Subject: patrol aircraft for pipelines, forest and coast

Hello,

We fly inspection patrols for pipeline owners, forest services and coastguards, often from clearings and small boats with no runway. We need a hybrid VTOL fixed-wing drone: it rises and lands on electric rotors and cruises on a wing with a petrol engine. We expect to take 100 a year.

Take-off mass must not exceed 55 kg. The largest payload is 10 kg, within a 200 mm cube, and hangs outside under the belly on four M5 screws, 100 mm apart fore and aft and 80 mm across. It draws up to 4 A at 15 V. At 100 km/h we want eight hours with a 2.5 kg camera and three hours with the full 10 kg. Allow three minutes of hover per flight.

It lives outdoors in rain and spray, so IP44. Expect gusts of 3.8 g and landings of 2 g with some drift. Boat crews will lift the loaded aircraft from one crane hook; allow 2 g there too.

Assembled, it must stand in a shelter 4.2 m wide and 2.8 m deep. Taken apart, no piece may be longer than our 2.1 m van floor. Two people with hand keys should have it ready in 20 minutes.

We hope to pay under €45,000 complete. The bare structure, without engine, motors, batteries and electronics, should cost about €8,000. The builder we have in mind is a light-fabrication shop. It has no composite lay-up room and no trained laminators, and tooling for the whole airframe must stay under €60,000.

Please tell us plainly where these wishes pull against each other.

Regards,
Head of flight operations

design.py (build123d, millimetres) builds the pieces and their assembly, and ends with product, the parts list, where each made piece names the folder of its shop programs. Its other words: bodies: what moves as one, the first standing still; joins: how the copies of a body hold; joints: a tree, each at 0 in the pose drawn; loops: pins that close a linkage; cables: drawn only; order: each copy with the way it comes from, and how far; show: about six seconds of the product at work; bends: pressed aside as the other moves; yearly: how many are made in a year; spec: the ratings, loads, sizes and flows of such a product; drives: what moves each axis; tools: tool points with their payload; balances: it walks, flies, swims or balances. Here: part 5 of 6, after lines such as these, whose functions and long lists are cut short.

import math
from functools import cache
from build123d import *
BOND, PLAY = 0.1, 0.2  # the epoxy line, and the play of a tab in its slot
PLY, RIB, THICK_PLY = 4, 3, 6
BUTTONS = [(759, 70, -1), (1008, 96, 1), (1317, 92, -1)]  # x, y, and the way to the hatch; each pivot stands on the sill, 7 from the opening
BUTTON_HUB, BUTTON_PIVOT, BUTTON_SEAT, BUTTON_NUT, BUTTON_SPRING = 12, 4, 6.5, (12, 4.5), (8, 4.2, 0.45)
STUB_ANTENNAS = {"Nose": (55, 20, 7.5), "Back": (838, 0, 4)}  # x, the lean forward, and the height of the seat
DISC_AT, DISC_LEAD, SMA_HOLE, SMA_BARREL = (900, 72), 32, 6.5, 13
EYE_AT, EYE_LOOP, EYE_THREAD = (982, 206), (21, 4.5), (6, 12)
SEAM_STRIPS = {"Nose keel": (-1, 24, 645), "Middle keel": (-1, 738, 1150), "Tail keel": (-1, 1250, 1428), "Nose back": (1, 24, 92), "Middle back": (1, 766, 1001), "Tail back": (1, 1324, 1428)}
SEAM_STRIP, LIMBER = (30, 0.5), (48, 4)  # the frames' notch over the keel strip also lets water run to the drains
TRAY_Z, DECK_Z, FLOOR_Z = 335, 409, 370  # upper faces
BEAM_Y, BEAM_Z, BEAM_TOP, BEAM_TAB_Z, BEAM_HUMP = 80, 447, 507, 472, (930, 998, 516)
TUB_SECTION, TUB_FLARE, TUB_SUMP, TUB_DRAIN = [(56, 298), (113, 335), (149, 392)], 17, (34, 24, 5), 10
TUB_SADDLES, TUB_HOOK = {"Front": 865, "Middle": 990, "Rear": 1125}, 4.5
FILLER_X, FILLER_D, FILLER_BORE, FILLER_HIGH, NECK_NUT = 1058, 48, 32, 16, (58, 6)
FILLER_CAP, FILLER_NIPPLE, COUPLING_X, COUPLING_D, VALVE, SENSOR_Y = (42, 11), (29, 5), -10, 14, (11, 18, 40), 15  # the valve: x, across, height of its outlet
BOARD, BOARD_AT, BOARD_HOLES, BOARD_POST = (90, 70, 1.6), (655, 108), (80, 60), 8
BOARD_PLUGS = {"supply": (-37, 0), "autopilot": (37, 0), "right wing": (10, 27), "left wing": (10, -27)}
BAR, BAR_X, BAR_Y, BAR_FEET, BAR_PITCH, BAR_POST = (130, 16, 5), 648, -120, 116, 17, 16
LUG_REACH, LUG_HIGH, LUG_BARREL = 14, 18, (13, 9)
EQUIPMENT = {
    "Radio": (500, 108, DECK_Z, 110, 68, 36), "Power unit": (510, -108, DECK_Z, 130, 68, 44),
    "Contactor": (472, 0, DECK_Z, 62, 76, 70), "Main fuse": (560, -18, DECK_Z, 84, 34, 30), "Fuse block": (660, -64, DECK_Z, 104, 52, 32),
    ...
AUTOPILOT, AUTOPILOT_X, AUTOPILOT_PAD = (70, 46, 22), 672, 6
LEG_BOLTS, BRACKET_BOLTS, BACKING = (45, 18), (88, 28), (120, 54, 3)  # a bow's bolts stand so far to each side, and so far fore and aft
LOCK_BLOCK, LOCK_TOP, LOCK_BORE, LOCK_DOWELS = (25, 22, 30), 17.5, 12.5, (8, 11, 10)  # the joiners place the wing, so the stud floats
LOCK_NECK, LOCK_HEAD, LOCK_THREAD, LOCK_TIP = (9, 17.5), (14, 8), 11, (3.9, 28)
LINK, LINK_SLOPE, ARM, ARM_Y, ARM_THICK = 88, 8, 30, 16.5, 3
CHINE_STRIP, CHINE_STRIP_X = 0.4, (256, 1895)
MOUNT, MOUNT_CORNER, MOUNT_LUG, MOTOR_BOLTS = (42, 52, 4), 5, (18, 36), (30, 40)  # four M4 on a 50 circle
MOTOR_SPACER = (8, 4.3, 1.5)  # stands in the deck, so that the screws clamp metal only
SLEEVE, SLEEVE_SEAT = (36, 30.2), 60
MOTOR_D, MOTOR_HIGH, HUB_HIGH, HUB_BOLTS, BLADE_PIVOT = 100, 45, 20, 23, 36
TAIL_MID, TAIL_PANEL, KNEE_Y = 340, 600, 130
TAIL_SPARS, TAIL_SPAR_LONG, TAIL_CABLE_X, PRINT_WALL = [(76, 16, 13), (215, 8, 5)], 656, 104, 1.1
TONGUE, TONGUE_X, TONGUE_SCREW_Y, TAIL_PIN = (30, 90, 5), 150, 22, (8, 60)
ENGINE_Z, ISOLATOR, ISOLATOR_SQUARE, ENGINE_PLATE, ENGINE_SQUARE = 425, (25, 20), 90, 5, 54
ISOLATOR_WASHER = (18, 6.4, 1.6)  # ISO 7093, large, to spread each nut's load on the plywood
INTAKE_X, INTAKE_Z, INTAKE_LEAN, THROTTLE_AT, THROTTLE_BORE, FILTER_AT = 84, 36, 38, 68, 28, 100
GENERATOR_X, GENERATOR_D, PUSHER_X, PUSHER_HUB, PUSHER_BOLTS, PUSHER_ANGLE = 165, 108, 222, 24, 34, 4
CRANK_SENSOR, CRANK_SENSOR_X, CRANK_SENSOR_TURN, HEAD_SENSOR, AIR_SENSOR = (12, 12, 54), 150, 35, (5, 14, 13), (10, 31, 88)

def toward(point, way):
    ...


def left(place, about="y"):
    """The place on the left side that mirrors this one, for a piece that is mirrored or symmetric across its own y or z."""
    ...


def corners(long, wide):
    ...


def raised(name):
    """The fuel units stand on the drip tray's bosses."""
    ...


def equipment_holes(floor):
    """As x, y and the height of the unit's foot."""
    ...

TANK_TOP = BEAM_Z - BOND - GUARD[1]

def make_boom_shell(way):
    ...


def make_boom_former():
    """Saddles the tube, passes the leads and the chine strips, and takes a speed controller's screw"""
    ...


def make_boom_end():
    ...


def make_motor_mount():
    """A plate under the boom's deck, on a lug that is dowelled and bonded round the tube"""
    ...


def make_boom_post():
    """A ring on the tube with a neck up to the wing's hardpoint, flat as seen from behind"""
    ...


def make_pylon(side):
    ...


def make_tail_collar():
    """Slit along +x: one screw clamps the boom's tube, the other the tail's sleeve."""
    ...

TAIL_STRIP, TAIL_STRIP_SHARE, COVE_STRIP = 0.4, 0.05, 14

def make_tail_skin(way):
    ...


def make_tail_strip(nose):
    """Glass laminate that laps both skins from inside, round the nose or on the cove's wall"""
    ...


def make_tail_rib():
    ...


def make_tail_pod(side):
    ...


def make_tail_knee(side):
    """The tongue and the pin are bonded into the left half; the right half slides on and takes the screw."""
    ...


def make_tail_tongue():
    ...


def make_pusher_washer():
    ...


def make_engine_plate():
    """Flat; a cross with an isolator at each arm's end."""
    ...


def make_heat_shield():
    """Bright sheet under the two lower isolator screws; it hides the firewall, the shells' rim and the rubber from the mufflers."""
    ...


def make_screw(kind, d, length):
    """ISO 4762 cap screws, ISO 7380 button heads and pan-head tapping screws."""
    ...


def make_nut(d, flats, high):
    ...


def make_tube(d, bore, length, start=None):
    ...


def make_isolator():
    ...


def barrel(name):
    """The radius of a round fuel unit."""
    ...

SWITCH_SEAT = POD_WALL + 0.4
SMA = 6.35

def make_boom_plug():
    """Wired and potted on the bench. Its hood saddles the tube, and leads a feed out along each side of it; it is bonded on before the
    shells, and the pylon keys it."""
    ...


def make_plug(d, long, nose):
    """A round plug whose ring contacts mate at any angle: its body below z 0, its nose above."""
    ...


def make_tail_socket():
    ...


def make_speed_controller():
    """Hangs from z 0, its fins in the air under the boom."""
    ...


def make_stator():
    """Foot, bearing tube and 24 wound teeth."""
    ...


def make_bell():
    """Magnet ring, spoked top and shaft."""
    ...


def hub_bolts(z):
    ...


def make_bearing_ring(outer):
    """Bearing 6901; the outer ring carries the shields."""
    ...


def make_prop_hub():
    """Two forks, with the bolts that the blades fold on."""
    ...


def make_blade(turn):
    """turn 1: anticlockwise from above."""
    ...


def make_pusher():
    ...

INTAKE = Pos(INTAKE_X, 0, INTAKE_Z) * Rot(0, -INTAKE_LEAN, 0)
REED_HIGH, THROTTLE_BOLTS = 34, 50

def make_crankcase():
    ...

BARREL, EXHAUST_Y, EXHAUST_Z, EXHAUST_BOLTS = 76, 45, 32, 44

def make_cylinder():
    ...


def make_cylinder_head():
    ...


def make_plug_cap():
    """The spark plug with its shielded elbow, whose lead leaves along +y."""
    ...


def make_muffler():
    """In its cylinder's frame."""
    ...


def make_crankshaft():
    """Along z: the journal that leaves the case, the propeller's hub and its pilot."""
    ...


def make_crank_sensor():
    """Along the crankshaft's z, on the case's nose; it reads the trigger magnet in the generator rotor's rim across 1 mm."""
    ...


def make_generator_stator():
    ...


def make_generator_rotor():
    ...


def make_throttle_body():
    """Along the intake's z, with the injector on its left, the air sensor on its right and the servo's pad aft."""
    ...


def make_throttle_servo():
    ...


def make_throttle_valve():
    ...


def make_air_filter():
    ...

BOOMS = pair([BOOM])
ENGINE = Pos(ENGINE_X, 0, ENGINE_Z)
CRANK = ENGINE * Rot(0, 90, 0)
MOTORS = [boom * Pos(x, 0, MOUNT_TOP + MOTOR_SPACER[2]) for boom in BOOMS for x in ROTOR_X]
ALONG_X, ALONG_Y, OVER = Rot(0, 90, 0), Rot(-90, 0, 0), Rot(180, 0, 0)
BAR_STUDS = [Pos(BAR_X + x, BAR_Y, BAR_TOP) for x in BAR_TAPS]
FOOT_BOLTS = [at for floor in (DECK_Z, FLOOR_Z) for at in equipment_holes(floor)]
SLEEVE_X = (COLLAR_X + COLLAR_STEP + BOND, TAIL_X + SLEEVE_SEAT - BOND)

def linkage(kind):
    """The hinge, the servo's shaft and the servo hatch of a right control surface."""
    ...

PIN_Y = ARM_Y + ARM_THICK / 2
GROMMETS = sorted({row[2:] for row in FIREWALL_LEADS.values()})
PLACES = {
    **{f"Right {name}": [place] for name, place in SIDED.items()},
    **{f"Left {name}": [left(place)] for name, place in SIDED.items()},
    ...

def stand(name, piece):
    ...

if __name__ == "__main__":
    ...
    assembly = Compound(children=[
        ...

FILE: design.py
        *stand("Upper boom shell", make_boom_shell(1)),  # Upper boom shell
        *stand("Lower boom shell", make_boom_shell(-1)),  # Lower boom shell
        *stand("Right pylon", make_pylon(1)),  # Right pylon
        *stand("Left pylon", make_pylon(-1)),  # Left pylon
        *stand("Boom post", make_boom_post()),  # Boom post
        *stand("Motor mount", make_motor_mount()),  # Motor mount
        *stand("Boom former", make_boom_former()),  # Boom former
        *stand("Boom end", make_boom_end()),  # Boom end
        *stand("Boom plug", make_boom_plug()),  # Boom plug
        *stand("Speed controller", make_speed_controller()),  # Speed controller
        *stand("Controller screw", make_screw("tapping", 2.9, 13)),  # Controller screw
        *stand("Motor stator", make_stator()),  # Motor stator
        *stand("Motor bell", make_bell()),  # Motor bell
        *stand("Motor bearing inner ring", make_bearing_ring(False)),  # Motor bearing inner ring
        *stand("Motor bearing outer ring", make_bearing_ring(True)),  # Motor bearing outer ring
        *stand("Motor screw", make_screw("cap", 4, 12)),  # Motor screw
        *stand("Motor spacer", make_tube(*MOTOR_SPACER, 0)),  # Motor spacer
        *stand("Propeller hub", make_prop_hub()),  # Propeller hub
        *stand("Hub screw", make_screw("cap", 4, 22)),  # Hub screw
        *stand("Anticlockwise blade", make_blade(1)),  # Anticlockwise blade
        *stand("Clockwise blade", make_blade(-1)),  # Clockwise blade
        *stand("Tail collar", make_tail_collar()),  # Tail collar
        *stand("Collar screw", make_screw("cap", 4, 16)),  # Collar screw
        *stand("Tail socket", make_tail_socket()),  # Tail socket
        *stand("Tail plug", make_plug(SLEEVE[1] - 2 * BOND, 16, 16)),  # Tail plug
        *stand("Tail sleeve", make_tube(*SLEEVE, SLEEVE_X[1] - SLEEVE_X[0])),  # Tail sleeve
        *stand("Outer tail skin", make_tail_skin(1)),  # Outer tail skin
        *stand("Inner tail skin", make_tail_skin(-1)),  # Inner tail skin
        *stand("Tail nose strip", make_tail_strip(True)),  # Tail nose strip
        *stand("Tail cove strip", make_tail_strip(False)),  # Tail cove strip
        *stand("Tail rib", make_tail_rib()),  # Tail rib
        *stand("Main tail spar", make_tube(*TAIL_SPARS[0][1:], TAIL_SPAR_LONG)),  # Main tail spar
        *stand("Rear tail spar", make_tube(*TAIL_SPARS[1][1:], TAIL_SPAR_LONG)),  # Rear tail spar
        *stand("Right tail pod", make_tail_pod(1)),  # Right tail pod
        *stand("Left tail pod", make_tail_pod(-1)),  # Left tail pod
        *stand("Right tail knee", make_tail_knee(1)),  # Right tail knee
        *stand("Left tail knee", make_tail_knee(-1)),  # Left tail knee
        *stand("Tail tongue", make_tail_tongue()),  # Tail tongue
        *stand("Tail pin", make_tube(TAIL_PIN[0], 5, TAIL_PIN[1])),  # Tail pin
        *stand("Tail screw", make_screw("cap", 4, 16)),  # Tail screw
        *stand("Engine isolator", make_isolator()),  # Engine isolator
        *stand("Isolator washer", make_tube(*ISOLATOR_WASHER, 0)),  # Isolator washer
        *stand("Isolator nut", make_nut(6, 10, 7)),  # Isolator nut
        *stand("Isolator screw", make_screw("cap", 6, 12)),  # Isolator screw
        *stand("Engine plate", make_engine_plate()),  # Engine plate
        *stand("Heat shield", make_heat_shield()),  # Heat shield
        *stand("Engine screw", make_screw("cap", 6, 16)),  # Engine screw
        *stand("Crankcase", make_crankcase()),  # Crankcase
        *stand("Cylinder", make_cylinder()),  # Cylinder
        *stand("Cylinder head", make_cylinder_head()),  # Cylinder head
        *stand("Spark plug", make_plug_cap()),  # Spark plug
        *stand("Crank sensor", make_crank_sensor()),  # Crank sensor
        *stand("Head sensor", make_tube(HEAD_SENSOR[0], 0, HEAD_SENSOR[1], 0)),  # Head sensor
        *stand("Crankshaft", make_crankshaft()),  # Crankshaft
        *stand("Generator stator", make_generator_stator()),  # Generator stator
        *stand("Generator rotor", make_generator_rotor()),  # Generator rotor
        *stand("Muffler", make_muffler()),  # Muffler
        *stand("Muffler screw", make_screw("cap", 5, 50)),  # Muffler screw
        *stand("Pusher", make_pusher()),  # Pusher
        *stand("Pusher washer", make_pusher_washer()),  # Pusher washer
        *stand("Pusher screw", make_screw("cap", 5, 40)),  # Pusher screw
        *stand("Throttle body", make_throttle_body()),  # Throttle body
        *stand("Throttle servo", make_throttle_servo()),  # Throttle servo
        *stand("Throttle valve", make_throttle_valve()),  # Throttle valve
        *stand("Throttle screw", make_screw("cap", 5, 16)),  # Throttle screw
        *stand("Air filter", make_air_filter()),  # Air filter
    ])

# ---------------------------------------------------------------- the product

PAINT, NYLON, WOOD, BLACK, BLADE = "#e4e8ef paint", "#d9d9d4 plastic", "plywood", "black plastic", "#9b978f plastic"
STEEL, ALUMINIUM, SATIN, CARBON = "stainless steel", "aluminium", "#1b1b1d paint", "#1d1d1f plastic"
LIFT_MOTOR = "brushless outrunner motor 100 mm, 120 rpm/V, 52 V 4.5 kW"
LIFT_PROPELLER = "folding carbon propeller 30 x 13 inch"
SERVO_UNIT = "digital servo 8 V 3.5 N m, 300:1 steel gears, sealed, with arm"
ENGINE_UNIT = "injected two-stroke twin-cylinder engine 170 cm3 11 kW, with crank and head sensors and starter-generator motor 500 W"
THROTTLE_UNIT = "throttle body 28 mm with injector, air temperature and pressure sensor and servo 8 V 0.7 N m"
LINER_SHEET = "foam sheet 2 mm, 50 kg/m3, with a carbon face 0.2 mm at 45 degrees, cut to size"


def made(material, finish, **more):
    return {"material": material, "finish": finish, **more}


def bought(what, finish, grams=None, **more):
    return {"bought": what, "finish": finish, **({"grams": grams} if grams else {}), **more}


def laminate(wide, thick, long):
    return bought(f"glass laminate strip {wide} x {thick} x {long}", "#d5dcc8 plastic", round(wide * thick * long * 0.0018, 1), flexible=True)


def xyz(vector):
    return [round(v, 4) for v in vector]


def thread(d, pitch, start, end, male=False, at=(0, 0), place=Pos()):
    return {"male": male, "d": d, "pitch": pitch, "from": xyz((place * Pos(*at, start)).position), "to": xyz((place * Pos(*at, end)).position)}


def post_threads(high):
    return [thread(4, 0.7, 0, 7), thread(4, 0.7, high, high - 7)]


CASE_THREADS = [*(thread(6, 1, 0, 12.5, place=toward((0, y, z), (1, 0, 0))) for y, z in corners(ENGINE_SQUARE, ENGINE_SQUARE)),
                *(thread(5, 0.8, REED_HIGH, REED_HIGH - 12, at=(0, way * THROTTLE_BOLTS / 2), place=INTAKE) for way in (-1, 1))]

PIECES = {
    "Right fuselage shell": made("ASA", PAINT),
    "Left fuselage shell": made("ASA", PAINT),
    **{f"{name} strip": laminate(*SEAM_STRIP, end - start) for name, (_, start, end) in SEAM_STRIPS.items()},
    "Front hatch": made("ASA", PAINT),
    "Rear hatch": made("ASA", PAINT),
    "Right nose sill": made("PA12", NYLON),
    "Left nose sill": made("PA12", NYLON),
    "Right side sill": made("PA12", NYLON),
    "Left side sill": made("PA12", NYLON),
    "Right rear sill": made("PA12", NYLON),
    "Left rear sill": made("PA12", NYLON),
    "Front gasket": bought("soft silicone foam tape 5 x 4", "black rubber", 10, material="foam"),
    "Rear gasket": bought("soft silicone foam tape 5 x 3.5", "black rubber", 5, material="foam"),
    "Turn button": made("stainless steel 304", STEEL),
    "Button washer": bought("nylon washer 4.3 x 12 x 1", NYLON, material="PA6"),
    "Button spring": bought("disc spring DIN 2093 A8, 8 x 4.2 x 0.4, free height 0.6, 200 N at 0.45, stainless", STEEL, 0.1, material="stainless spring steel 301", flexible=True),
    "Button screw": bought("ISO7380 M4x16", STEEL),
    "Button nut": bought("bond-on anchor nut M4, self-locking, stainless", STEEL, 1.5, threads=[thread(4, 0.7, 0, BUTTON_NUT[1])]),
    "Detent pip": bought("self-adhesive hard rubber bumper 2.8 x 1.7 on a foot of 9 x 1.1", "light grey rubber", 0.1, material="rubber"),
    "Latch": bought("toggle latch 22 mm, stainless", STEEL, 9),
    "Keeper": bought("latch keeper stud, stainless", STEEL, 3),
    "Probe socket": made("PA12", PAINT),
    "Probe": made("stainless steel 304", STEEL),
    "Stub antenna": bought("helical satellite antenna on its long-barrel SMA bulkhead jack", BLACK, 25, threads=[thread(SMA, 0.7, 0, -SMA_BARREL, True)]),
    "Stub nut": bought("SMA bulkhead nut 1/4-36", "brass", 0.4, threads=[thread(SMA, 0.7, 0, 2)]),
    **{f"{name} antenna seat": made("PA12", SATIN) for name in STUB_ANTENNAS},
    "Disc antenna": bought("satellite receiver with compass 5 V", "#4a4a48 plastic", 35),
    "Eye": bought("eye bolt M6 x 12, stainless", STEEL, 12, threads=[thread(EYE_THREAD[0], 1, 0, -EYE_THREAD[1], True)]),
    "Eye spacer": bought("spacer 6.4 x 12 x 3.5, stainless", STEEL, 2.2),
    "Eye ring": made("aluminium 6061-T6", ALUMINIUM),
    "Air inlet": bought("round vent 16 mm with slats and mesh", BLACK, 1),
    "Louvre": bought("round vent 25 mm with slats and mesh", NYLON, 2),
    "Static port": bought("flush static port 4 mm", ALUMINIUM, 0.5),
    "Static manifold": bought("four-way manifold for 4 mm hose", BLACK, 4),
    "Frame A": made("plywood", WOOD),
    "Frame B": made("plywood", WOOD),
    "Frame C": made("plywood", WOOD),
    "Bulkhead seal": bought("soft fluorosilicone foam tape 4 x 4", "black rubber", 2, material="foam"),
    "Cable entry": bought("split cable entry strip 124 x 14, for ten leads", "black rubber", 22, material="rubber NBR"),
    "Conduit": bought("aluminium tube 20 x 1 x 286", ALUMINIUM, 46),
    "Conduit saddle": made("PA12", NYLON),
    "Conduit bung": bought("split sealing bung for a bore of 18 and four cables of 6, flame-retardant", "black rubber", 2.5, material="rubber NBR"),
    "Fan": bought("axial fan 50 x 50 x 10, 15 V, 20 m3/h", BLACK, 18),
    "Fan screw": bought("ISO7380 M3x16", STEEL),
    "Frame D": made("plywood", WOOD),
    "Firewall": made("plywood", "black paint"),
    "Battery tray": made("plywood", WOOD),
    "Avionics deck": made("plywood", WOOD),
    "Rear floor": made("plywood", WOOD),
    **{f"Grommet {bore} x {hole}": bought(f"split grommet, bore {bore}, for a hole of {hole} in a wall of 9", "black rubber", material="rubber NBR") for bore, hole in GROMMETS},
    "Skin grommet": bought("split grommet, bore 3, for a hole of 10 in a wall of 2", "black rubber", 0.5, material="rubber NBR"),
    "Hose grommet": bought("grommet, bore 8, for a hole of 12 in a wall of 2", "black rubber", 0.5, material="rubber NBR"),
    "Pin grommet": bought("grommet, bore 8.5, for a hole of 12 in a wall of 2", "black rubber", 0.5, material="rubber EPDM"),
    "Wing beam": made("plywood", WOOD),
    "Stub rib": made("plywood", WOOD),
    "Lock block": made("aluminium 6061-T6", ALUMINIUM, threads=[thread(5, 0.8, LOCK_TOP, LOCK_BORE / 2)]),
    "Lock pin": made("stainless steel 303", SATIN, threads=[thread(5, 0.8, -2, -LOCK_THREAD, True)]),
    "Lock dowel": bought("ISO2338 3x16", STEEL),
    "Root socket": bought("floating blind-mate socket 56 x 22, 4 x 150 A, 4 x 10 A and 4 signal pins", BLACK, 50),
    "Coax socket": bought("floating blind-mate BMA socket, 50 ohm", "brass", 5),
    "Main centre sleeve": bought("carbon tube 42 x 40.2 x 447", CARBON, 81, material="carbon fibre"),
    "Rear centre sleeve": bought("carbon tube 22 x 20.2 x 447", CARBON, 41, material="carbon fibre"),
    "Main joiner": bought("carbon tube 40 x 34 x 1441", CARBON, 779, material="carbon fibre"),
    "Rear joiner": bought("carbon tube 20 x 17 x 943", CARBON, 127, material="carbon fibre"),
    "Tank": bought("fuel bladder 15 l of petrol-proof coated fabric 0.5 mm, with baffles and a neck M48 x 2", "dark grey fabric", 280, material="fabric",
                   threads=[thread(FILLER_D, 2, TANK_TOP + 1, BEAM_Z + FILLER_HIGH, True, (FILLER_X, 0))]),
    "Filler cap": bought("expanding fuel stopper 32 mm with filling line, clunk line, return, level sensor, and vent with float, roll-over and 35 mbar relief valve",
                         "#c0281e plastic", 75, material="rubber NBR", threads=[thread(COUPLING_D, 1, FILLER_CAP[1], FILLER_CAP[1] - 10, at=(COUPLING_X, 0))]),
    "Fuel coupling": bought("dry-break refuelling coupling M14 x 1, with cap", ALUMINIUM, 16, threads=[thread(COUPLING_D, 1, 0, -8, True)]),
    "Neck nut": bought("knurled ring nut M48 x 2, nylon", BLACK, 6, material="PA6", threads=[thread(FILLER_D, 2, 0, NECK_NUT[1])]),
    "Tank guard": made("plywood", WOOD),
    "Tank tub": made("HDPE", "#e9e6dc plastic"),
    **{f"{name} tub saddle": made("plywood", WOOD) for name in TUB_SADDLES},
    "Tub drain": bought("bulkhead drain M10 x 1 with bonded NBR seal and barb for a hose of 6", ALUMINIUM, 2, threads=[thread(TUB_DRAIN, 1, 0, -5.5, True)]),
    "Drain nut": bought("panel nut M10 x 1", ALUMINIUM, 1, threads=[thread(TUB_DRAIN, 1, 0, 3)]),
    "Drip tray": made("PA12", PAINT),
    "Tank pad": bought("foam pad 160 x 26 x 10", "dark grey rubber", 5, material="foam"),
    "Lift pack": bought("lithium polymer pack 7S 25.9 V 20 Ah 25C, with protection and thermistor", "#1f4f9c plastic", 2700),
    "Pack strap": bought("hook-and-loop strap 25 mm, 0.6 m", "black fabric", 18, material="fabric"),
    "Backup pack": bought("lithium polymer pack 4S 14.8 V 2.2 Ah, with protection and thermistor", "#1f4f9c plastic", 230),
    "Airspeed sensor": bought("differential airspeed sensor 5 V", BLACK, 12),
    "Radio": bought("OFDM data and video radio 15 V 20 W, with heat sink", ALUMINIUM, 240),
    "Power unit": bought("generator power unit 500 W with charger, starter stage behind its own relay, heat sink, and separate outputs 15 V 7 A, 15 V 3 A, 15 V 6 A, twice 8 V 20 A and 5 V 3 A",
                         SATIN, 570),
    "Contactor": bought("sealed contactor 500 A with switched precharge, coil 15 V", BLACK, 430),
    "Main fuse": bought("fuse 500 A 70 V in its holder, with current sensor", "#c0281e plastic", 110),
    "Fuse block": bought("covered fuse block 70 V with four slow fuses of 100 A", "#c0281e plastic", 150),
    "Charge fuse": bought("fuse 40 A 70 V in its covered holder", "#c0281e plastic", 30),
    "Branch fuse block": bought("covered fuse block 32 V with three separate feeds for its blade fuses of 1, 5 and 1 A, of 3 and 1 A, and of 5 A", BLACK, 60),
    "Satellite receiver": bought("RTK satellite receiver 5 V", ALUMINIUM, 50),
    "Engine controller": bought("engine control unit 15 V", SATIN, 150),
    "Ignition unit": bought("twin ignition unit 15 V", ALUMINIUM, 190),
    "Fuel filter": bought("fuel filter 10 micron with clip", ALUMINIUM, 25),
    "Fuel pump": bought("ignition-protected fuel pump 15 V 3 bar with clip", ALUMINIUM, 130),
    "Fuel regulator": bought("fuel pressure regulator 3 bar with clip", ALUMINIUM, 45),
    "Equipment screw": bought("ISO7380 M3x10", STEEL),
    "Tray screw": bought("ISO7380 M3x16", STEEL),
    "Tee nut": bought("bond-in tee nut M3, stainless", STEEL, 0.7, threads=[thread(3, 0.5, -0.8, PLY - PLAY)]),
    "Autopilot pad": bought("damping foam pad 70 x 46 x 6", "dark grey rubber", 4, material="foam"),
    "Autopilot": bought("flight controller with inertial units and piped barometer 5 V", "#e07a1f plastic", 90),
    "Stop switch": bought("sealed two-pole toggle switch with locking lever, 28 V 7 A, M6 bush", STEEL, 10, threads=[thread(6, 0.75, 5, -SWITCH_SEAT, True)]),
    "Switch nut": bought("switch nut M6 x 0.75", STEEL, 0.3, threads=[thread(6, 0.75, 0, 1.6)]),
    "Servo board": made("FR4", "green"),
    "Board spacer": bought("hexagon spacer M3 x 8", "brass", 1.2, threads=[thread(3, 0.5, 0, BOARD_POST)]),
    "Spacer screw": bought("ISO7380 M3x8", STEEL),
    "Board screw": bought("ISO7380 M3x5", STEEL),
    "Bus bar": made("copper", "copper"),
    "Bar insulator": bought("stand-off insulator M4 x 16", "#c0281e plastic", 6, threads=post_threads(BAR_POST)),
    "Insulator screw": bought("ISO7380 M4x10", STEEL),
    "Main lug": bought("right-angle ring terminal M6, 2 AWG", "tin", 12),
    "Cable lug": bought("right-angle ring terminal M6, to 8 AWG", "tin", 6),
    "Terminal washer": bought("DIN137 M6", STEEL),
    "Terminal screw": bought("ISO7380 M6x8", STEEL),
    "Front payload rail": made("aluminium 6061-T6", ALUMINIUM),
    "Rear payload rail": made("aluminium 6061-T6", ALUMINIUM),
    "Rail pad": bought("foam pad 80 x 10 x 3", "dark grey rubber", 0.5, material="foam"),
    "Blanking plug": bought("push-in rubber plug for a hole of 5.5", "light grey rubber", 0.2, material="rubber EPDM"),
    "Payload socket": bought("sealed panel socket M12 x 1, Y-coded, 4 pins of 6 A and 4 for data, with cap", BLACK, 12, threads=[thread(12, 1, 0, -8, True)]),
    "Socket nut": bought("panel nut M12 x 1", "brass", 2, threads=[thread(12, 1, 0, 3)]),
    "Leg": made("aluminium 7075-T6", SATIN),
    "Sole": bought("self-adhesive rubber foot 12 x 24 x 2", "black rubber", 1, material="rubber"),
    "Backing plate": made("aluminium 7075-T6", ALUMINIUM),
    "Leg cheek": made("aluminium 6061-T6", ALUMINIUM),
    "Front leg frame": made("plywood", WOOD),
    "Rear leg frame": made("plywood", WOOD),
    "Leg bolt": bought("ISO4762 M5x25", STEEL),
    "Antenna bracket": made("aluminium 5052-H32", ALUMINIUM),
    "Blade antenna": bought("blade antenna 1.4 GHz", "#55534e plastic", 40, threads=[thread(4, 0.7, 0, 6, at=(0, way * BRACKET_BOLTS[1] / 2)) for way in (-1, 1)]),
    "Bracket screw": bought("ISO7380 M4x8", STEEL),
    "Right upper wing skin": made("ASA", PAINT),
    "Left upper wing skin": made("ASA", PAINT),
    "Right lower wing skin": made("ASA", PAINT),
    "Left lower wing skin": made("ASA", PAINT),
    **{f"{side} {where} liner": bought(LINER_SHEET, CARBON, 180) for where in ("upper", "lower") for side in ("Right", "Left")},
    **{f"{side} nose strip": bought("carbon tape 75 x 0.4 x 1566, at 45 degrees", CARBON, 62, flexible=True) for side in ("Right", "Left")},
    **{f"{side} trailing strip": bought("rigid foam trailing-edge stock 25 x 630", "#e9e6dc plastic", 8) for side in ("Right", "Left")},
    "Right wing tip": made("PA12", PAINT),
    "Left wing tip": made("PA12", PAINT),
    "Rib A": made("plywood", WOOD),
    "Rib B": made("plywood", WOOD),
    "Rib C": made("aluminium 6061-T6", ALUMINIUM),
    "Rib D": made("aluminium 6061-T6", ALUMINIUM),
    "Rib E": made("plywood", WOOD),
    "Rib F": made("plywood", WOOD),
    "Rib G": made("plywood", WOOD),
    "Rib H": made("plywood", WOOD),
    "Rib J": made("plywood", WOOD),
    "Spar web": made("plywood", WOOD),
    "Rear web": made("plywood", WOOD),
    "Spar cap": bought("pultruded carbon strip 16 x 2 x 1566", CARBON, 78, material="carbon fibre"),
    "Main wing sleeve": bought("carbon tube 42 x 40.2 x 497", CARBON, 90, material="carbon fibre"),
    "Rear wing sleeve": bought("carbon tube 22 x 20.2 x 250, one end plugged", CARBON, 24, material="carbon fibre"),
    "Rib grommet": bought("split grommet, bore 3, for a hole of 10 in a wall of 3", "black rubber", 0.5, material="rubber EPDM"),
    "Lock stud": made("aluminium 7075-T6", ALUMINIUM),
    "Root plug": bought("blind-mate plug 56 x 22, 4 x 150 A, 4 x 10 A and 4 signal pins", BLACK, 50),
    "Coax plug": bought("blind-mate BMA plug, 50 ohm", "brass", 5),
    "Front hardpoint": made("aluminium 6061-T6", ALUMINIUM),
    "Rear hardpoint": made("aluminium 6061-T6", ALUMINIUM),
    "Hardpoint dowel": bought("ISO2338 3x40", STEEL),
    "Bolt cup": made("aluminium 6061-T6", ALUMINIUM),
    "Front boom bolt": bought("ISO4762 M6x40", STEEL),
    "Rear boom bolt": bought("ISO4762 M6x30", STEEL),
    "Boom socket": bought("floating blind-mate socket 32 x 32, 2 x 150 A and 5 pins of 10 A, with potted tails", BLACK, 40),
    "Rod antenna": bought("rod antenna 1.4 GHz on its long-barrel SMA bulkhead jack", BLACK, 23, threads=[thread(SMA, 0.7, 0, -SMA_BARREL, True)]),
    "Rod washer": bought("large washer 6.4 x 18 x 1.6, stainless", STEEL, 2.8),
    "Rod nut": bought("SMA bulkhead nut 1/4-36", "brass", 0.4, threads=[thread(SMA, 0.7, 0, 2)]),
    "Right aileron": made("ASA", PAINT),
    "Left aileron": made("ASA", PAINT),
    "Right ruddervator": made("ASA", PAINT),
    "Left ruddervator": made("ASA", PAINT),
    "Aileron horn": made("aluminium 6061-T6", SATIN),
    "Ruddervator horn": made("aluminium 6061-T6", SATIN),
    "Aileron hinge": bought("aramid hinge tape 16 x 940", PAINT, 5, material="fabric", flexible=True),
    "Ruddervator hinge": bought("aramid hinge tape 16 x 590", PAINT, 3, material="fabric", flexible=True),
    "Servo frame": made("PA12", NYLON),
    "Right servo hatch": made("PA12", PAINT),
    "Left servo hatch": made("PA12", PAINT),
    "Servo": bought(SERVO_UNIT, BLACK, 68),
    "Servo output": bought(SERVO_UNIT, SATIN, 7, threads=[thread(3, 0.5, PIN_Y, PIN_Y - ARM_THICK, at=(ARM, 0))]),
    "Servo screw": bought("TAPPING 2.9x9.5", STEEL),
    "Hatch screw": bought("TAPPING 2.9x9.5", STEEL),
    "Pushrod": bought("pushrod M3 with two rod ends, 88 mm", BLACK, 7),
    "Link pin": bought("shoulder screw 4 x 4.4, M3", STEEL, 1.5, threads=[thread(3, 0.5, 0, -ARM_THICK - 0.5, True)]),
    "Boom tube": bought("carbon tube 30 x 26 x 1741", CARBON, 475, material="carbon fibre"),
    "Boom dowel": bought("ISO2338 4x36", STEEL),
    **{f"{side} chine strip": laminate(12, CHINE_STRIP, CHINE_STRIP_X[1] - CHINE_STRIP_X[0]) for side in ("Right", "Left")},
    "Upper boom shell": made("ASA", PAINT),
    "Lower boom shell": made("ASA", PAINT),
    "Right pylon": made("PA12", PAINT),
    "Left pylon": made("PA12", PAINT),
    "Boom post": made("aluminium 6061-T6", ALUMINIUM),
    "Motor mount": made("aluminium 6061-T6", ALUMINIUM),
    "Boom former": made("plywood", WOOD),
    "Boom end": made("plywood", PAINT),
    "Boom plug": bought("keyed blind-mate plug 30 mm, 2 x 150 A and 5 pins of 10 A, with right-angle hood and potted tails", BLACK, 40),
    "Speed controller": bought("brushless speed controller 14S 80 A, 120 A peak, with capacitors", SATIN, 115),
    "Controller screw": bought("TAPPING 2.9x13", STEEL),
    "Motor stator": bought(LIFT_MOTOR, SATIN, 510, threads=[thread(4, 0.7, 0, 8, at=at) for at in corners(*MOTOR_BOLTS)]),
    "Motor bell": bought(LIFT_MOTOR, SATIN, 320, threads=[thread(4, 0.7, MOTOR_HIGH, MOTOR_HIGH - 8, at=tuple(p.position)[:2]) for p in hub_bolts(0)]),
    "Motor bearing inner ring": bought(LIFT_MOTOR, STEEL, 3.5),
    "Motor bearing outer ring": bought(LIFT_MOTOR, STEEL, 7),
    "Motor screw": bought("ISO4762 M4x12", STEEL),
    "Motor spacer": bought("spacer 4.3 x 8 x 1.5, aluminium", ALUMINIUM, 0.15),
    "Propeller hub": bought(LIFT_PROPELLER, SATIN, 75),
    "Hub screw": bought("ISO4762 M4x22", STEEL),
    "Anticlockwise blade": bought(LIFT_PROPELLER, BLADE, 58),
    "Clockwise blade": bought(LIFT_PROPELLER, BLADE, 58),
    "Tail collar": made("aluminium 6061-T6", SATIN),
    "Collar screw": bought("ISO4762 M4x16", STEEL),
    "Tail socket": bought("round socket, 3 ring contacts of 10 A", BLACK, 10),
    "Tail plug": bought("round plug, 3 ring contacts of 10 A", BLACK, 12),
    "Tail sleeve": bought("carbon tube 36 x 30.2 x 289", CARBON, 135, material="carbon fibre"),
    "Outer tail skin": made("ASA", PAINT),
    "Inner tail skin": made("ASA", PAINT),
    "Tail nose strip": laminate(35, TAIL_STRIP, TAIL_PANEL),
    "Tail cove strip": laminate(COVE_STRIP, TAIL_STRIP, TAIL_PANEL),
    "Tail rib": made("plywood", WOOD),
    "Main tail spar": bought("carbon tube 16 x 13 x 656", CARBON, 69, material="carbon fibre"),
    "Rear tail spar": bought("carbon tube 8 x 5 x 656", CARBON, 31, material="carbon fibre"),
    "Right tail pod": made("PA12", PAINT),
    "Left tail pod": made("PA12", PAINT),
    "Right tail knee": made("PA12", PAINT),
    "Left tail knee": made("PA12", PAINT),
    "Tail tongue": made("aluminium 6061-T6", ALUMINIUM),
    "Tail pin": bought("carbon tube 8 x 5 x 60", CARBON, 3, material="carbon fibre"),
    "Tail screw": bought("ISO4762 M4x16", STEEL),
    "Engine isolator": bought("rubber isolator 25 x 20, M6", "black rubber", 28, threads=[thread(6, 1, 0, -20, True), thread(6, 1, ISOLATOR[1], ISOLATOR[1] - 9)]),
    "Isolator washer": bought("large washer 6.4 x 18 x 1.6, stainless", STEEL, 2.8),
    "Isolator nut": bought("ISO7040 M6", STEEL),
    "Isolator screw": bought("ISO4762 M6x12", STEEL),
    "Engine plate": made("aluminium 7075-T6", SATIN),
    "Heat shield": made("aluminium 5052-H32", ALUMINIUM),
    "Engine screw": bought("ISO4762 M6x16", STEEL),
    "Crankcase": bought(ENGINE_UNIT, "#8d887c paint", 2000, threads=CASE_THREADS),

    "Cylinder": bought(ENGINE_UNIT, "copper", 520, threads=[thread(5, 0.8, 0, -12, place=Pos(way * EXHAUST_BOLTS / 2, EXHAUST_Y, EXHAUST_Z) * ALONG_Y) for way in (-1, 1)]),
    "Cylinder head": bought(ENGINE_UNIT, "#a0683c paint", 150),
    "Spark plug": bought(ENGINE_UNIT, STEEL, 45),
    "Crank sensor": bought(ENGINE_UNIT, BLACK, 12),
    "Head sensor": bought(ENGINE_UNIT, "brass", 3),
    "Crankshaft": bought(ENGINE_UNIT, STEEL, 480, threads=[thread(5, 0.8, PUSHER_X, PUSHER_X - 16, place=Rot(0, 0, 60 * k) * Pos(PUSHER_BOLTS / 2, 0, 0)) for k in range(6)]),
    "Generator stator": bought(ENGINE_UNIT, "copper", 420),
    "Generator rotor": bought(ENGINE_UNIT, "#3c3435 paint", 330),
    "Muffler": bought("muffler for an 85 cm3 cylinder", "blackened steel", 190),
    "Muffler screw": bought("ISO4762 M5x50", STEEL),
    "Pusher": bought("carbon pusher propeller 24 x 18 inch", CARBON, 210, material="carbon fibre"),
    "Pusher washer": made("aluminium 6061-T6", SATIN),
    "Pusher screw": bought("ISO4762 M5x40", STEEL),
    "Throttle body": bought(THROTTLE_UNIT, "#77735f paint", 140),
    "Throttle servo": bought(THROTTLE_UNIT, BLACK, 35),
    "Throttle valve": bought(THROTTLE_UNIT, "brass", 14),
    "Throttle screw": bought("ISO4762 M5x16", STEEL),
    "Air filter": bought("clamp-on air filter 34 mm", "#4c4c4a plastic", 45),
}
for name, piece in PIECES.items():
    if "bought" not in piece:
        piece["folder"] = name.lower().replace(" ", "_")

SIDES = {1: "right", -1: "left"}


def copies(name, side=0):
    """The names of a piece's copies: all of them, or those on one side. A name in lower case has a right and a left piece."""
    if name[0].islower():
        return copies(f"{SIDES[side].title()} {name}")
    names = [f"{name}-{k + 1}" for k in range(len(PLACES[name]))]
    return names if not side else names[:len(names) // 2] if side > 0 else names[len(names) // 2:]


def one(name, side=0, k=0):
    return copies(name, side)[k]


def share(name, k, parts):
    """The k-th of so many equal lots of a piece's copies."""
    names = copies(name)
    return names[k * len(names) // parts:(k + 1) * len(names) // parts]


def way_of(place, axis="z"):
    return xyz(getattr(Plane(place), f"{axis}_dir"))


def place_of(copy):
    name, _, number = copy.rpartition("-")
    return PLACES[name][int(number) - 1]


def glue(these, those, how="glue"):
    return [[a, b, how] for a in these for b in those]


WING_RIBS = [f"Rib {letter}" for letter in "ABCDEFGHJ"]
LEG_FRAME_COPIES, RAIL_COPIES = (["Front " + name, "Rear " + name] for name in ("leg frame-1", "payload rail-1"))
FRAME_COPIES = [f"Frame {letter}-1" for letter in "ABCD"]
SADDLE_COPIES, SEAT_COPIES = [f"{name} tub saddle-1" for name in TUB_SADDLES], [f"{name} antenna seat-1" for name in STUB_ANTENNAS]
CHEEKS = [copies("Leg cheek")[k::2] for k in (0, 1)]
DECK_BOLTS = len(equipment_holes(DECK_Z))
DECK_NUTS, FLOOR_NUTS, FAN_NUTS = copies("Tee nut")[:DECK_BOLTS], copies("Tee nut")[DECK_BOLTS:len(FOOT_BOLTS)], copies("Tee nut")[len(FOOT_BOLTS):]
KEEL_STRIPS, BACK_STRIPS = ([f"{name} strip-1" for name, row in SEAM_STRIPS.items() if row[0] == way] for way in (-1, 1))
FRONT_PIPS = copies("Detent pip")[::len(BUTTONS)]
REAR_PIPS = [copy for copy in copies("Detent pip") if copy not in FRONT_PIPS]
CONTROLS = [("aileron", "wing", 20), ("ruddervator", "tail", 25)]
ROTOR_NAMES = ["front right rotor", "rear right rotor", "front left rotor", "rear left rotor"]


def side_joins(side):
    c = lambda *names: [copy for name in names for copy in copies(name, side)]
    ribs, skins, tail_skins, boom_shells = c(*WING_RIBS), c("upper wing skin", "lower wing skin"), c("Outer tail skin", "Inner tail skin"), c("Upper boom shell", "Lower boom shell")
    liners, chine_strips = c("upper liner", "lower liner"), c("Right chine strip", "Left chine strip")
    return [
        *glue(c("fuselage shell"), [*FRAME_COPIES, *LEG_FRAME_COPIES, *RAIL_COPIES, *SADDLE_COPIES, *SEAT_COPIES, "Firewall-1", "Probe socket-1", *copies("Backing plate"),
                                    *c("Stub rib", "nose sill", "side sill", "rear sill", "Latch", "Disc antenna")]),
        *glue(c("fuselage shell"), [*c("Louvre", "Static port", "Eye spacer"), *([*copies("Stop switch"), "Payload socket-1", "Air inlet-1"] if side > 0 else [])]),  # bedded in sealant
        *glue(c("fuselage shell"), c("Blanking plug"), "press"),
        # each seam is cemented, and lapped inside by a strip; the rear web bridges the one in the aileron's cove
        *([*halves, "glue"] for halves in (skins, tail_skins, boom_shells)), *glue(c("fuselage shell"), [*KEEL_STRIPS, *BACK_STRIPS]),
        *glue(skins, c("nose strip", "trailing strip")), *glue(boom_shells, chine_strips), *glue(tail_skins, c("Tail nose strip", "Tail cove strip")),
        *glue(c("nose sill", "side sill"), ["Front gasket-1"]), *glue(c("rear sill"), ["Rear gasket-1"]), *glue(c("Keeper"), ["Front hatch-1"]),
        *glue(c("side sill"), c("Button nut")[:1]), *glue(c("rear sill"), c("Button nut")[1:]),
        *glue(c("Wing beam", "Stub rib"), ["Main centre sleeve-1", "Rear centre sleeve-1"]), *glue(c("Wing beam"), [*FRAME_COPIES[2:], "Tank guard-1"]),
        *glue(c("Stub rib"), c("Lock block", "Lock dowel", "Root socket", "Coax socket")), *([leg, sole, "glue"] for leg, sole in zip(copies("Leg"), c("Sole"))),
        *glue(c("Eye ring", "Conduit saddle"), ["Main centre sleeve-1"]), *glue(c("Conduit"), ["Frame C-1", *c("Conduit saddle")]), *glue(c("Conduit"), c("Conduit bung"), "press"),
        # wing
        *glue(skins, [ribs[0], ribs[-1], *c("wing tip")]), *([skin, liner, "glue"] for skin, liner in zip(skins, liners)), *glue(liners, [*ribs[1:-1], *c("Rear web", "nose strip")]),
        *([liner, cap, "glue"] for liner, cap in zip(liners, c("Spar cap"))), *glue(c("Spar web"), [*ribs, *c("Spar cap")]),
        *glue(c("Rear web"), ribs), *glue(ribs[:3], c("Main wing sleeve")), *glue(ribs[:2], c("Rear wing sleeve")), *glue(ribs[:1], c("Lock stud", "Root plug", "Coax plug")),
        *glue(ribs[2:4], c("Front hardpoint", "Rear hardpoint", "Hardpoint dowel", "Boom socket")), *glue(ribs[5:7], c("Servo frame")[:1]),
        *glue(c("aileron"), c("Aileron horn")), *glue(c("Aileron hinge"), c("aileron", "upper wing skin")),
        # boom
        *glue(c("Boom tube"), c("Boom post", "Motor mount", "Boom dowel", "Boom former", "Boom end", "Tail socket", "Boom plug")), *glue(boom_shells, c("Boom former", "Boom end")),
        *glue(boom_shells[:1], c("Motor mount", "pylon")), *glue(c("pylon"), c("Boom plug")), *glue(c("Tail collar"), c("Boom tube", "Tail sleeve"), "clamp"),
        # tail
        *glue(c("Tail rib"), [*tail_skins, *c("Main tail spar", "Rear tail spar")]), *glue(c("tail pod", "tail knee"), c("Main tail spar", "Rear tail spar")),
        *glue(c("Tail sleeve"), c("tail pod", "Tail plug")), *glue(c("Tail rib")[:2], c("Servo frame")[1:]),
        *glue(c("ruddervator"), c("Ruddervator horn")), *glue(c("Ruddervator hinge"), c("ruddervator", "Outer tail skin")),
    ]


# Screws in metal are set with thread-locker, which also seals the leg bolts. The boom bolts, collar screws and tail screw come out
# in the field and have a nylon patch instead. Neither is drawn
JOINS = [
    *side_joins(1), *side_joins(-1), ["Right fuselage shell-1", "Left fuselage shell-1", "glue"], ["Probe socket-1", "Probe-1", "glue"],
    *glue(["Battery tray-1"], FRAME_COPIES[:2]), *glue(["Avionics deck-1"], [*FRAME_COPIES[1:3], LEG_FRAME_COPIES[0], *DECK_NUTS]),
    *glue(["Rear floor-1"], ["Frame D-1", "Firewall-1", LEG_FRAME_COPIES[1], *FLOOR_NUTS]),
    *(join for k in (0, 1) for join in glue(CHEEKS[k], [FRAME_COPIES[2 + k], LEG_FRAME_COPIES[k], one("Backing plate", 0, k)])),
    *([rail, pad, "glue"] for rail, pad in zip(RAIL_COPIES, copies("Rail pad"))),
    *glue(["Frame B-1"], [*FAN_NUTS, "Static manifold-1"]), *glue(["Frame C-1"], ["Bulkhead seal-1", "Cable entry-1"]), *glue(["Front hatch-1"], FRONT_PIPS), *glue(["Rear hatch-1"], REAR_PIPS),
    ["Backup pack-1", "Battery tray-1", "glue"],  # it stands on hook-and-loop tape
    *glue(["Autopilot pad-1"], ["Avionics deck-1", "Autopilot-1"]), ["Airspeed sensor-1", "Frame A-1", "glue"],
    *([pad, frame, "glue"] for pad, frame in zip(copies("Tank pad"), FRAME_COPIES[2:])),
    *glue(copies("Pack strap"), [*copies("Lift pack"), "Battery tray-1"], "tie"),  # hook-and-loop straps
    ["Filler cap-1", "Tank-1", "press"],  # its own screw swells the rubber in the neck
    ["Air filter-1", "Throttle body-1", "clamp"], *glue(["Left tail knee-1"], ["Tail tongue-1", "Tail pin-1"]),
]


def rotor_blades(k):
    return share("Anticlockwise blade", k // 3, 2) if k in (0, 3) else share("Clockwise blade", k - 1, 2)


# A rotor gives 135 N at 4,200 rpm and 4.8 N m, and 220 N at 5,350 rpm and 7.8 N m; fuel and payload are loaded to 55 kg in all, not both to the full.
# The pusher gives 160 N at 130 km/h, 7,000 rpm and 12 N m.
BODIES, JOINTS, LOOPS, DRIVES = {"airframe": []}, [], [], []
for k, name in enumerate(ROTOR_NAMES):
    BODIES[name] = [*(copy for part in ("Motor bell", "Motor bearing inner ring", "Propeller hub", "Hub screw") for copy in share(part, k, 4)), *rotor_blades(k)]
    JOINTS.append({"name": name, "type": "hinge", "on": "airframe", "moves": name, "at": xyz(MOTORS[k].position), "axis": way_of(MOTORS[k])})
    DRIVES.append({"joint": name, "by": [one("Motor stator", 0, k), one("Motor bell", 0, k)], "rated": 5, "peak": 9.5, "speed": 32400, "brake": False})
BODIES["pusher"] = ["Crankshaft-1", "Generator rotor-1", "Pusher-1", "Pusher washer-1", *copies("Pusher screw")]
JOINTS.append({"name": "pusher", "type": "hinge", "on": "airframe", "moves": "pusher", "at": xyz((CRANK * Pos(0, 0, GENERATOR_X)).position), "axis": [-1, 0, 0]})
DRIVES.append({"joint": "pusher", "by": ["Crankcase-1", "Crankshaft-1"], "rated": 12, "peak": 15, "speed": 42000, "brake": False})
BODIES["throttle"] = ["Throttle valve-1"]
JOINTS.append({"name": "throttle", "type": "hinge", "on": "airframe", "moves": "throttle", "at": xyz((ENGINE * INTAKE * Pos(0, 0, THROTTLE_AT)).position),
               "axis": way_of(INTAKE, "x"), "range": [0, 80]})
DRIVES.append({"joint": "throttle", "by": ["Throttle servo-1", "Throttle valve-1"], "rated": 0.5, "peak": 0.7, "speed": 400, "brake": False})
for side, word in SIDES.items():
    for k, (surface, kind, travel) in enumerate(CONTROLS):
        name = f"{word} {surface}"
        hinge, shaft = (place if side > 0 else left(place) for place in linkage(kind)[:2])
        axis, (arm_pin, flap_pin) = way_of(hinge, "y"), copies("Link pin", side)[2 * k:2 * k + 2]
        BODIES[name] = [one(surface, side), one(f"{surface.title()} horn", side), flap_pin]
        BODIES[f"{name} servo"] = [one("Servo output", side, k), arm_pin]
        BODIES[f"{name} rod"] = [one("Pushrod", side, k)]
        JOINTS += [
            {"name": name, "type": "hinge", "on": "airframe", "moves": name, "at": xyz(hinge.position), "axis": axis, "range": [-travel, travel], "flexes": one(f"{surface.title()} hinge", side)},
            {"name": f"{name} servo", "type": "hinge", "on": "airframe", "moves": f"{name} servo", "at": xyz(shaft.position), "axis": axis},
            {"name": f"{name} rod", "type": "hinge", "on": f"{name} servo", "moves": f"{name} rod", "at": xyz(place_of(arm_pin).position), "axis": axis},
        ]
        LOOPS.append({"between": [f"{name} rod", name], "at": xyz(place_of(flap_pin).position), "axis": axis})
        DRIVES.append({"joint": name, "by": [one("Servo", side, k), one("Servo output", side, k)], "rated": 2.5, "peak": 3.5, "speed": 400, "brake": False})

BUTTON_JOINTS = [f"{word} {where} button" for word in SIDES.values() for where in ("front", "middle", "rear")]
for name, button, washer in zip(BUTTON_JOINTS, copies("Turn button"), copies("Button spring")):
    BODIES[name] = [button]
    axis = [v if "right" in name else -v for v in way_of(place_of(button))]
    JOINTS.append({"name": name, "type": "hinge", "on": "airframe", "moves": name, "at": xyz(place_of(button).position), "axis": axis, "holds_by": [washer, button],
                   **({"range": [-20, 239]} if "middle" in name else {})})  # the middle ones meet the rise of the wing stub
BODIES["rear hatch"] = ["Rear hatch-1", *REAR_PIPS]
JOINTS.append({"name": "rear hatch", "type": "slide", "on": "airframe", "moves": "rear hatch", "at": [FILLER_X, 0, BEAM_TOP], "axis": [0, 0, 1], "range": [0, 80], "comes_out": True, "holds_by": "hand",
               "after": {name: 90 for name in BUTTON_JOINTS if "front" not in name}})


def put(names, way=None, travel=0, **more):
    return {"put": names, **({"from": list(way), "travel": travel} if way else {}), **more}


def axial(names, travel, sign=1):
    """Copies that come in along their own z, as screws do; those that share a direction go in one step."""
    lots = {}
    for copy in names:
        lots.setdefault(tuple(sign * v for v in way_of(place_of(copy))), []).append(copy)
    return [put(lot, way, travel) for way, lot in lots.items()]


def group(name, steps, way, travel):
    return [{"group": name, "steps": steps}, put([f"@{name}"], way, travel)]


AFT, FORE, ABOVE, BELOW = (1, 0, 0), (-1, 0, 0), (0, 0, 1), (0, 0, -1)


def control_steps(side, k):
    """A control surface with its horn and hinge, the servo on its hatch, and the pushrod between them."""
    surface, kind, _ = CONTROLS[k]
    lot = lambda name: share(name, k + 2 * (side < 0), 4)
    hatch, flap, tape = one("servo hatch", side, k), one(surface, side), one(f"{surface.title()} hinge", side)
    pins, down = lot("Link pin"), lambda copy: [-v for v in way_of(place_of(copy))]
    return [
        put([tape], way_of(place_of(tape), "x"), 120),
        *group(f"{SIDES[side]} {surface} panel", [put([flap]), put(copies(f"{surface.title()} horn", side), down(flap), 50)], way_of(place_of(tape), "x"), 120),
        *group(f"{SIDES[side]} {surface} drive", [put([hatch]), put([*lot("Servo"), *lot("Servo output")], way_of(place_of(hatch)), 60), *axial(lot("Servo screw"), 50)], down(hatch), 70),
        *axial(lot("Hatch screw"), 50), put(lot("Pushrod"), down(hatch), 60), *axial(pins, 20),
    ]


def wing_steps(side):
    c, out, inward_ = lambda *names: [copy for name in names for copy in copies(name, side)], (0, side, 0), (0, -side, 0)
    boom_ribs = [put(c("Rib C")), put(c("Front hardpoint", "Rear hardpoint", "Boom socket"), out, 40), put(c("Rib D"), out, 20), put(c("Hardpoint dowel"), out, 40), *axial(c("Rib grommet"), 20)]
    upper_skin = [put(c("upper wing skin")), put(c("upper liner"), BELOW, 60), *axial(c("Rod antenna"), 30), *axial(c("Rod washer"), 50), *axial(c("Rod nut"), 50)]
    lower_skin = [put(c("lower wing skin")), put(c("lower liner", "trailing strip"), ABOVE, 40)]
    return [
        put(c("Rib A")), put(c("Lock stud", "Root plug", "Coax plug"), out, 50), put(c("Spar web", "Rear web"), out, 30), put(c("Rib B", *WING_RIBS[4:-1]), ABOVE, 80),
        *group(f"{SIDES[side]} boom ribs", boom_ribs, ABOVE, 80), put(c("Rib J"), out, 30), put(c("Spar cap")[:1], ABOVE, 50), put(c("Spar cap")[1:], BELOW, 50),
        put(c("Main wing sleeve", "Rear wing sleeve"), inward_, 540), put([one("Servo frame", side)], ABOVE, 70), put(c("nose strip"), FORE, 170),
        *group(f"{SIDES[side]} lower skin", lower_skin, BELOW, 60), *group(f"{SIDES[side]} upper skin", upper_skin, ABOVE, 80),
        put(c("wing tip"), out, 40), *control_steps(side, 0),
    ]


def boom_steps(side):
    c, up = lambda *names: [copy for name in names for copy in copies(name, side)], way_of(BOOMS[side < 0])
    down, (front, rear), formers = [-v for v in up], c("Motor mount"), c("Boom former")
    steps = [
        put(c("Boom tube")), put([front, *formers[:3], c("Boom post")[0]], FORE, 700), put([c("Boom post")[1], *formers[3:], rear, *c("Boom end")], AFT, 950),
        *axial(c("Boom dowel"), 60), put(c("Right chine strip"), (0, 1, 0), 40), put(c("Left chine strip"), (0, -1, 0), 40),
        put(c("Tail socket"), AFT, 40), put(c("Boom plug"), ABOVE, 40), put(c("Upper boom shell"), ABOVE, 60), put(c("Lower boom shell"), down, 60), put(c("pylon"), ABOVE, 50),
        put(c("Speed controller"), down, 40), *axial(c("Controller screw"), 30), put(c("Motor spacer"), up, 20),
    ]
    for k in (0, 1) if side > 0 else (2, 3):
        steps.append(put([copy for part in ("Motor stator", "Motor bell", "Motor bearing inner ring", "Motor bearing outer ring") for copy in share(part, k, 4)], up, 50))
    return [*steps, *axial(c("Motor screw"), 70), put(c("Tail collar"), AFT, 170)]


def tail_steps(side):
    c, panel = lambda *names: [copy for name in names for copy in copies(name, side)], place_of(one("Outer tail skin", side))
    foot, outer = [side * v for v in way_of(panel, "y")], way_of(panel)
    top, inner = [-v for v in foot], [-v for v in outer]
    return [
        put(c("Main tail spar")), put(c("Tail rib"), foot, 680), put(c("Rear tail spar"), foot, 680), put(c("Servo frame")[1:], outer, 50),
        put(c("Tail nose strip"), FORE, 40), put(c("Outer tail skin"), outer, 50), put(c("Tail cove strip"), inner, 40), put(c("Inner tail skin"), inner, 50), put(c("tail pod"), foot, 60), put(c("tail knee"), top, 60),
        *group(f"{SIDES[side]} sleeve", [put(c("Tail sleeve")), put(c("Tail plug"), AFT, 220)], FORE, 90), *control_steps(side, 1),
    ]


def shell_steps(side):
    c, inside = lambda *names: [copy for name in names for copy in copies(name, side)], (0, -side, 0)
    from_inside = lambda names, off: [put([copy], path=[xyz(Plane(place_of(copy)).z_dir * off), [0, -side * 240, 0]]) for copy in names]
    stub = [put(c("Stub rib")), put(c("Lock block", "Root socket", "Coax socket"), inside, 40), put(c("Lock dowel"), (0, side, 0), 30)]
    grommets = copies("Hose grommet")[:2] if side > 0 else ["Hose grommet-3", "Skin grommet-1"]
    steps = [
        put(c("fuselage shell")), *group(f"{SIDES[side]} stub", stub, inside, 260), put(c("nose sill"), inside, 220), put(c("side sill", "rear sill"), inside, 220),
        *from_inside(c("Button nut"), 2), *axial([*c("Pin grommet", "Louvre", "Static port"), *grommets], 20),
    ]
    if side > 0:
        steps += [*from_inside(copies("Stop switch"), -25), *axial(copies("Switch nut"), 40), *axial(["Payload socket-1", "Air inlet-1"], 30),
                  *from_inside(["Socket nut-1"], 25), put([*KEEL_STRIPS, *BACK_STRIPS], inside, 40)]
    return steps


DECK_UNITS, FLOOR_UNITS = ([f"{name}-1" for name, row in EQUIPMENT.items() if row[2] == z] for z in (DECK_Z, FLOOR_Z))
ENGINE_PARTS = [copy for name, piece in PIECES.items() if piece.get("bought") == ENGINE_UNIT for copy in copies(name)]
DECK_STEPS = [
    put(["Avionics deck-1"]), put(DECK_NUTS, BELOW, 20),
    put([*DECK_UNITS, "Autopilot pad-1", *copies("Board spacer"), *copies("Bar insulator")], ABOVE, 70), put(["Autopilot-1", "Servo board-1", *copies("Bus bar")], ABOVE, 70),
    *axial([*copies("Equipment screw")[:DECK_BOLTS], *copies("Spacer screw"), *copies("Board screw"), *copies("Insulator screw")], 60),
    put(["Main lug-1", *copies("Cable lug")], ABOVE, 50), put(copies("Terminal washer"), ABOVE, 50), *axial(copies("Terminal screw"), 50),
    put(LEG_FRAME_COPIES[:1], BELOW, 20), put(CHEEKS[0], AFT, 20),
]
FLOOR_STEPS = [
    put(["Rear floor-1"]), put([*FLOOR_NUTS, LEG_FRAME_COPIES[1]], BELOW, 20), put(CHEEKS[1], FORE, 20), put(["Drip tray-1"], ABOVE, 30), put(FLOOR_UNITS, ABOVE, 50),
    *axial([*copies("Equipment screw")[DECK_BOLTS:], *copies("Tray screw")], 50),
]
TUB_STEPS = [put(["Tank tub-1"]), put(["Tub drain-1"], ABOVE, 160), put(["Drain nut-1"], BELOW, 20), put(SADDLE_COPIES[:2], FORE, 280), put(SADDLE_COPIES[2:], AFT, 60)]
POWER_STEPS = [
    put(["Engine plate-1"]), put(copies("Engine isolator"), FORE, 30), put(["Heat shield-1"], AFT, 20), *axial(copies("Isolator screw"), 30), put(ENGINE_PARTS, AFT, 40), *axial(copies("Engine screw"), 60),
    put(["Throttle body-1", "Throttle servo-1", "Throttle valve-1"], way_of(INTAKE), 60), *axial(copies("Throttle screw"), 110), *axial(["Air filter-1"], 50),
    put(copies("Muffler"), BELOW, 60), *axial(copies("Muffler screw"), 80),
    *group("grommeted firewall", [put(["Firewall-1"]), put([copy for bore, hole in GROMMETS for copy in copies(f"Grommet {bore} x {hole}")], AFT, 20)], FORE, 40), put(copies("Isolator washer"), FORE, 30), put(copies("Isolator nut"), FORE, 30),
]
FAN_STEPS = [put(["Frame B-1"]), put([*FAN_NUTS, "Static manifold-1"], AFT, 20), put(copies("Fan"), FORE, 20), *axial(copies("Fan screw"), 30)]
ORDER = [
    put(["Frame C-1"]), put(["Cable entry-1"], FORE, 20), *group("avionics", DECK_STEPS, FORE, 40), *group("fan frame", FAN_STEPS, FORE, 40), put(["Battery tray-1"], FORE, 30),
    *group("nose frame", [put(["Frame A-1"]), put(["Airspeed sensor-1"], FORE, 30)], FORE, 30), put(copies("Wing beam"), AFT, 30), put(["Tank guard-1"], BELOW, 20),
    *group("cradled tub", TUB_STEPS, BELOW, 240), put(["Tank pad-1"], (0, 1, 0), 280),
    put(copies("Conduit"), AFT, 460), *axial(copies("Conduit bung"), 20), put(copies("Conduit saddle"), ABOVE, 60), *group("rear frame", [put(["Frame D-1"]), put(["Tank pad-2"], FORE, 20)], AFT, 30),
    *group("fuel system", FLOOR_STEPS, AFT, 40), put(copies("Backing plate"), BELOW, 30),
    *(step for rail, pad in zip(RAIL_COPIES, copies("Rail pad")) for step in group(f"padded {rail.lower()[:-2]}", [put([rail]), put([pad], ABOVE, 70)], BELOW, 80)),
    *group("power plant", POWER_STEPS, AFT, 60), put(["Main centre sleeve-1", "Rear centre sleeve-1"], (0, 1, 0), 460),
    *(put(copies("Eye ring", side), (0, side, 0), 40) for side in SIDES),
    *group("right shell", shell_steps(1), (0, 1, 0), 260), put(["Probe socket-1"], (0, -1, 0), 200),
    *group("left shell", shell_steps(-1), (0, -1, 0), 260), put(["Probe-1"], FORE, 60),
    *(step for seat, antenna, nut in zip(SEAT_COPIES, copies("Stub antenna"), copies("Stub nut"))
      for step in group(f"seated {antenna.lower()}", [put([seat]), *axial([antenna, nut], 30)], way_of(place_of(seat)), 40)),
    *axial(copies("Disc antenna"), 30), *axial(copies("Eye spacer"), 20), *axial(copies("Eye"), 30),
    put(["Tank-1"], in_place="opened"), put(["Neck nut-1"], ABOVE, 100), *group("filler", [put(["Filler cap-1"]), *axial(["Fuel coupling-1"], 50)], ABOVE, 100),  # all by the rear hatch
    *group("antenna leg", [put(["Leg-1"]), *axial(["Antenna bracket-1"], 40), *axial(copies("Bracket screw")[:2], 40), *axial(["Blade antenna-1"], 30), *axial(copies("Bracket screw")[2:], 30)], BELOW, 200),
    put(["Leg-2"], BELOW, 60), *axial(copies("Leg bolt"), 40), put(copies("Sole"), BELOW, 10), put(copies("Blanking plug"), BELOW, 15),
    put([*copies("Lift pack"), "Backup pack-1"], ABOVE, 260), put(copies("Pack strap"), in_place="threaded"), put(["Front gasket-1", "Rear gasket-1", "Bulkhead seal-1"], ABOVE, 170),
    *group("front cover", [put(["Front hatch-1"]), *axial(copies("Keeper"), 30), put(FRONT_PIPS, ABOVE, 20)], ABOVE, 180),
    *group("rear cover", [put(["Rear hatch-1"]), put(REAR_PIPS, ABOVE, 20)], ABOVE, 80),
    *axial(copies("Button washer"), 30), *axial(copies("Turn button"), 30), *axial(copies("Button spring"), 30), *axial(copies("Button screw"), 30),
    *(put([copy], path=[xyz(Plane(place).y_dir * -2), xyz(Plane(place).z_dir * 30)]) for copy, place in zip(copies("Latch"), PLACES["Latch"])),
    put(["Main joiner-1", "Rear joiner-1"], (0, 1, 0), 1000),
    *(step for side, word in SIDES.items() for step in group(f"{word} wing", wing_steps(side), (0, side, 0), 540)), *axial(copies("Lock pin"), 60),
    *(step for side, word in SIDES.items() for step in group(f"{word} boom", boom_steps(side), BELOW, 120)),
    *axial(copies("Bolt cup"), 30), *axial([*copies("Front boom bolt"), *copies("Rear boom bolt")], 60),
    *group("tail", [*tail_steps(-1), put(["Tail tongue-1", "Tail pin-1"], (0, 1, 0), 60), *group("right tail", tail_steps(1), (0, 1, 0), 70), *axial(["Tail screw-1"], 30)], AFT, 140),
    *axial(copies("Collar screw"), 50),
    *(put([one("Propeller hub", 0, k), *rotor_blades(k)], way_of(MOTORS[k]), 40) for k in range(4)), *axial(copies("Hub screw"), 40),
    put(["Pusher-1"], AFT, 60), put(["Pusher washer-1"], AFT, 30), *axial(copies("Pusher screw"), 60),
]

RED, DARK, LOOM, COAX, BRAID = "red rubber", "black rubber", "dark grey rubber", "#8a5a3c plastic", "stainless steel"
HOSE, DRAIN = "#d8c23a plastic", "black plastic"


def spot(place, *at):
    return (place * Pos(*at)).position


def lead(d, finish, *bends, side=1):
    """A cable or hose that runs straight from corner to corner and rounds each on 3.3 diameters; side -1 mirrors it."""
    points = [Vector(x, side * y, z) for x, y, z in map(tuple, bends)]
    ways = [(b - a).normalized() for a, b in zip(points, points[1:])]
    stops = [(points[0], ways[0])]
    for corner, u, v in zip(points[1:], ways, ways[1:]):
        back = 3.3 * d * math.tan(math.radians(u.get_angle(v) / 2))
        stops += [(corner - u * back, u), (corner + v * back, v)]
    return {"d": d, "finish": finish, "through": [["airframe", xyz(p), xyz(way)] for p, way in (*stops, (points[-1], ways[-1]))]}


def arch(d, finish, start, end, high):
    """Up from one unit's top and down onto another's."""
    return lead(d, finish, start, (*start[:2], high), (*end[:2], high), end)


def top(name, dx=0, dy=0):
    x, y, floor, _, _, high = EQUIPMENT[name]
    return x + dx, y + dy, floor + raised(name) + high


def nipple(name, way):
    x, y, floor, long, _, high = EQUIPMENT[name]
    return x + way * (long / 2 + 5), y, floor + raised(name) + high - barrel(name)


def lug(k):
    return tuple(spot(BAR_STUDS[k], 0, LUG_REACH, LUG_HIGH))


def pilot(dx, dy):
    return AUTOPILOT_X + dx, dy, DECK_Z + AUTOPILOT_PAD + AUTOPILOT[2]


def header(name):
    """The top of a plug on the servo board."""
    x, y = BOARD_PLUGS[name]
    return BOARD_AT[0] + x, BOARD_AT[1] + y, DECK_Z + BOARD_POST + BOARD[2] + 9


def rise(point, z):
    """From a terminal straight up to this height."""
    return [point, (*point[:2], z)]
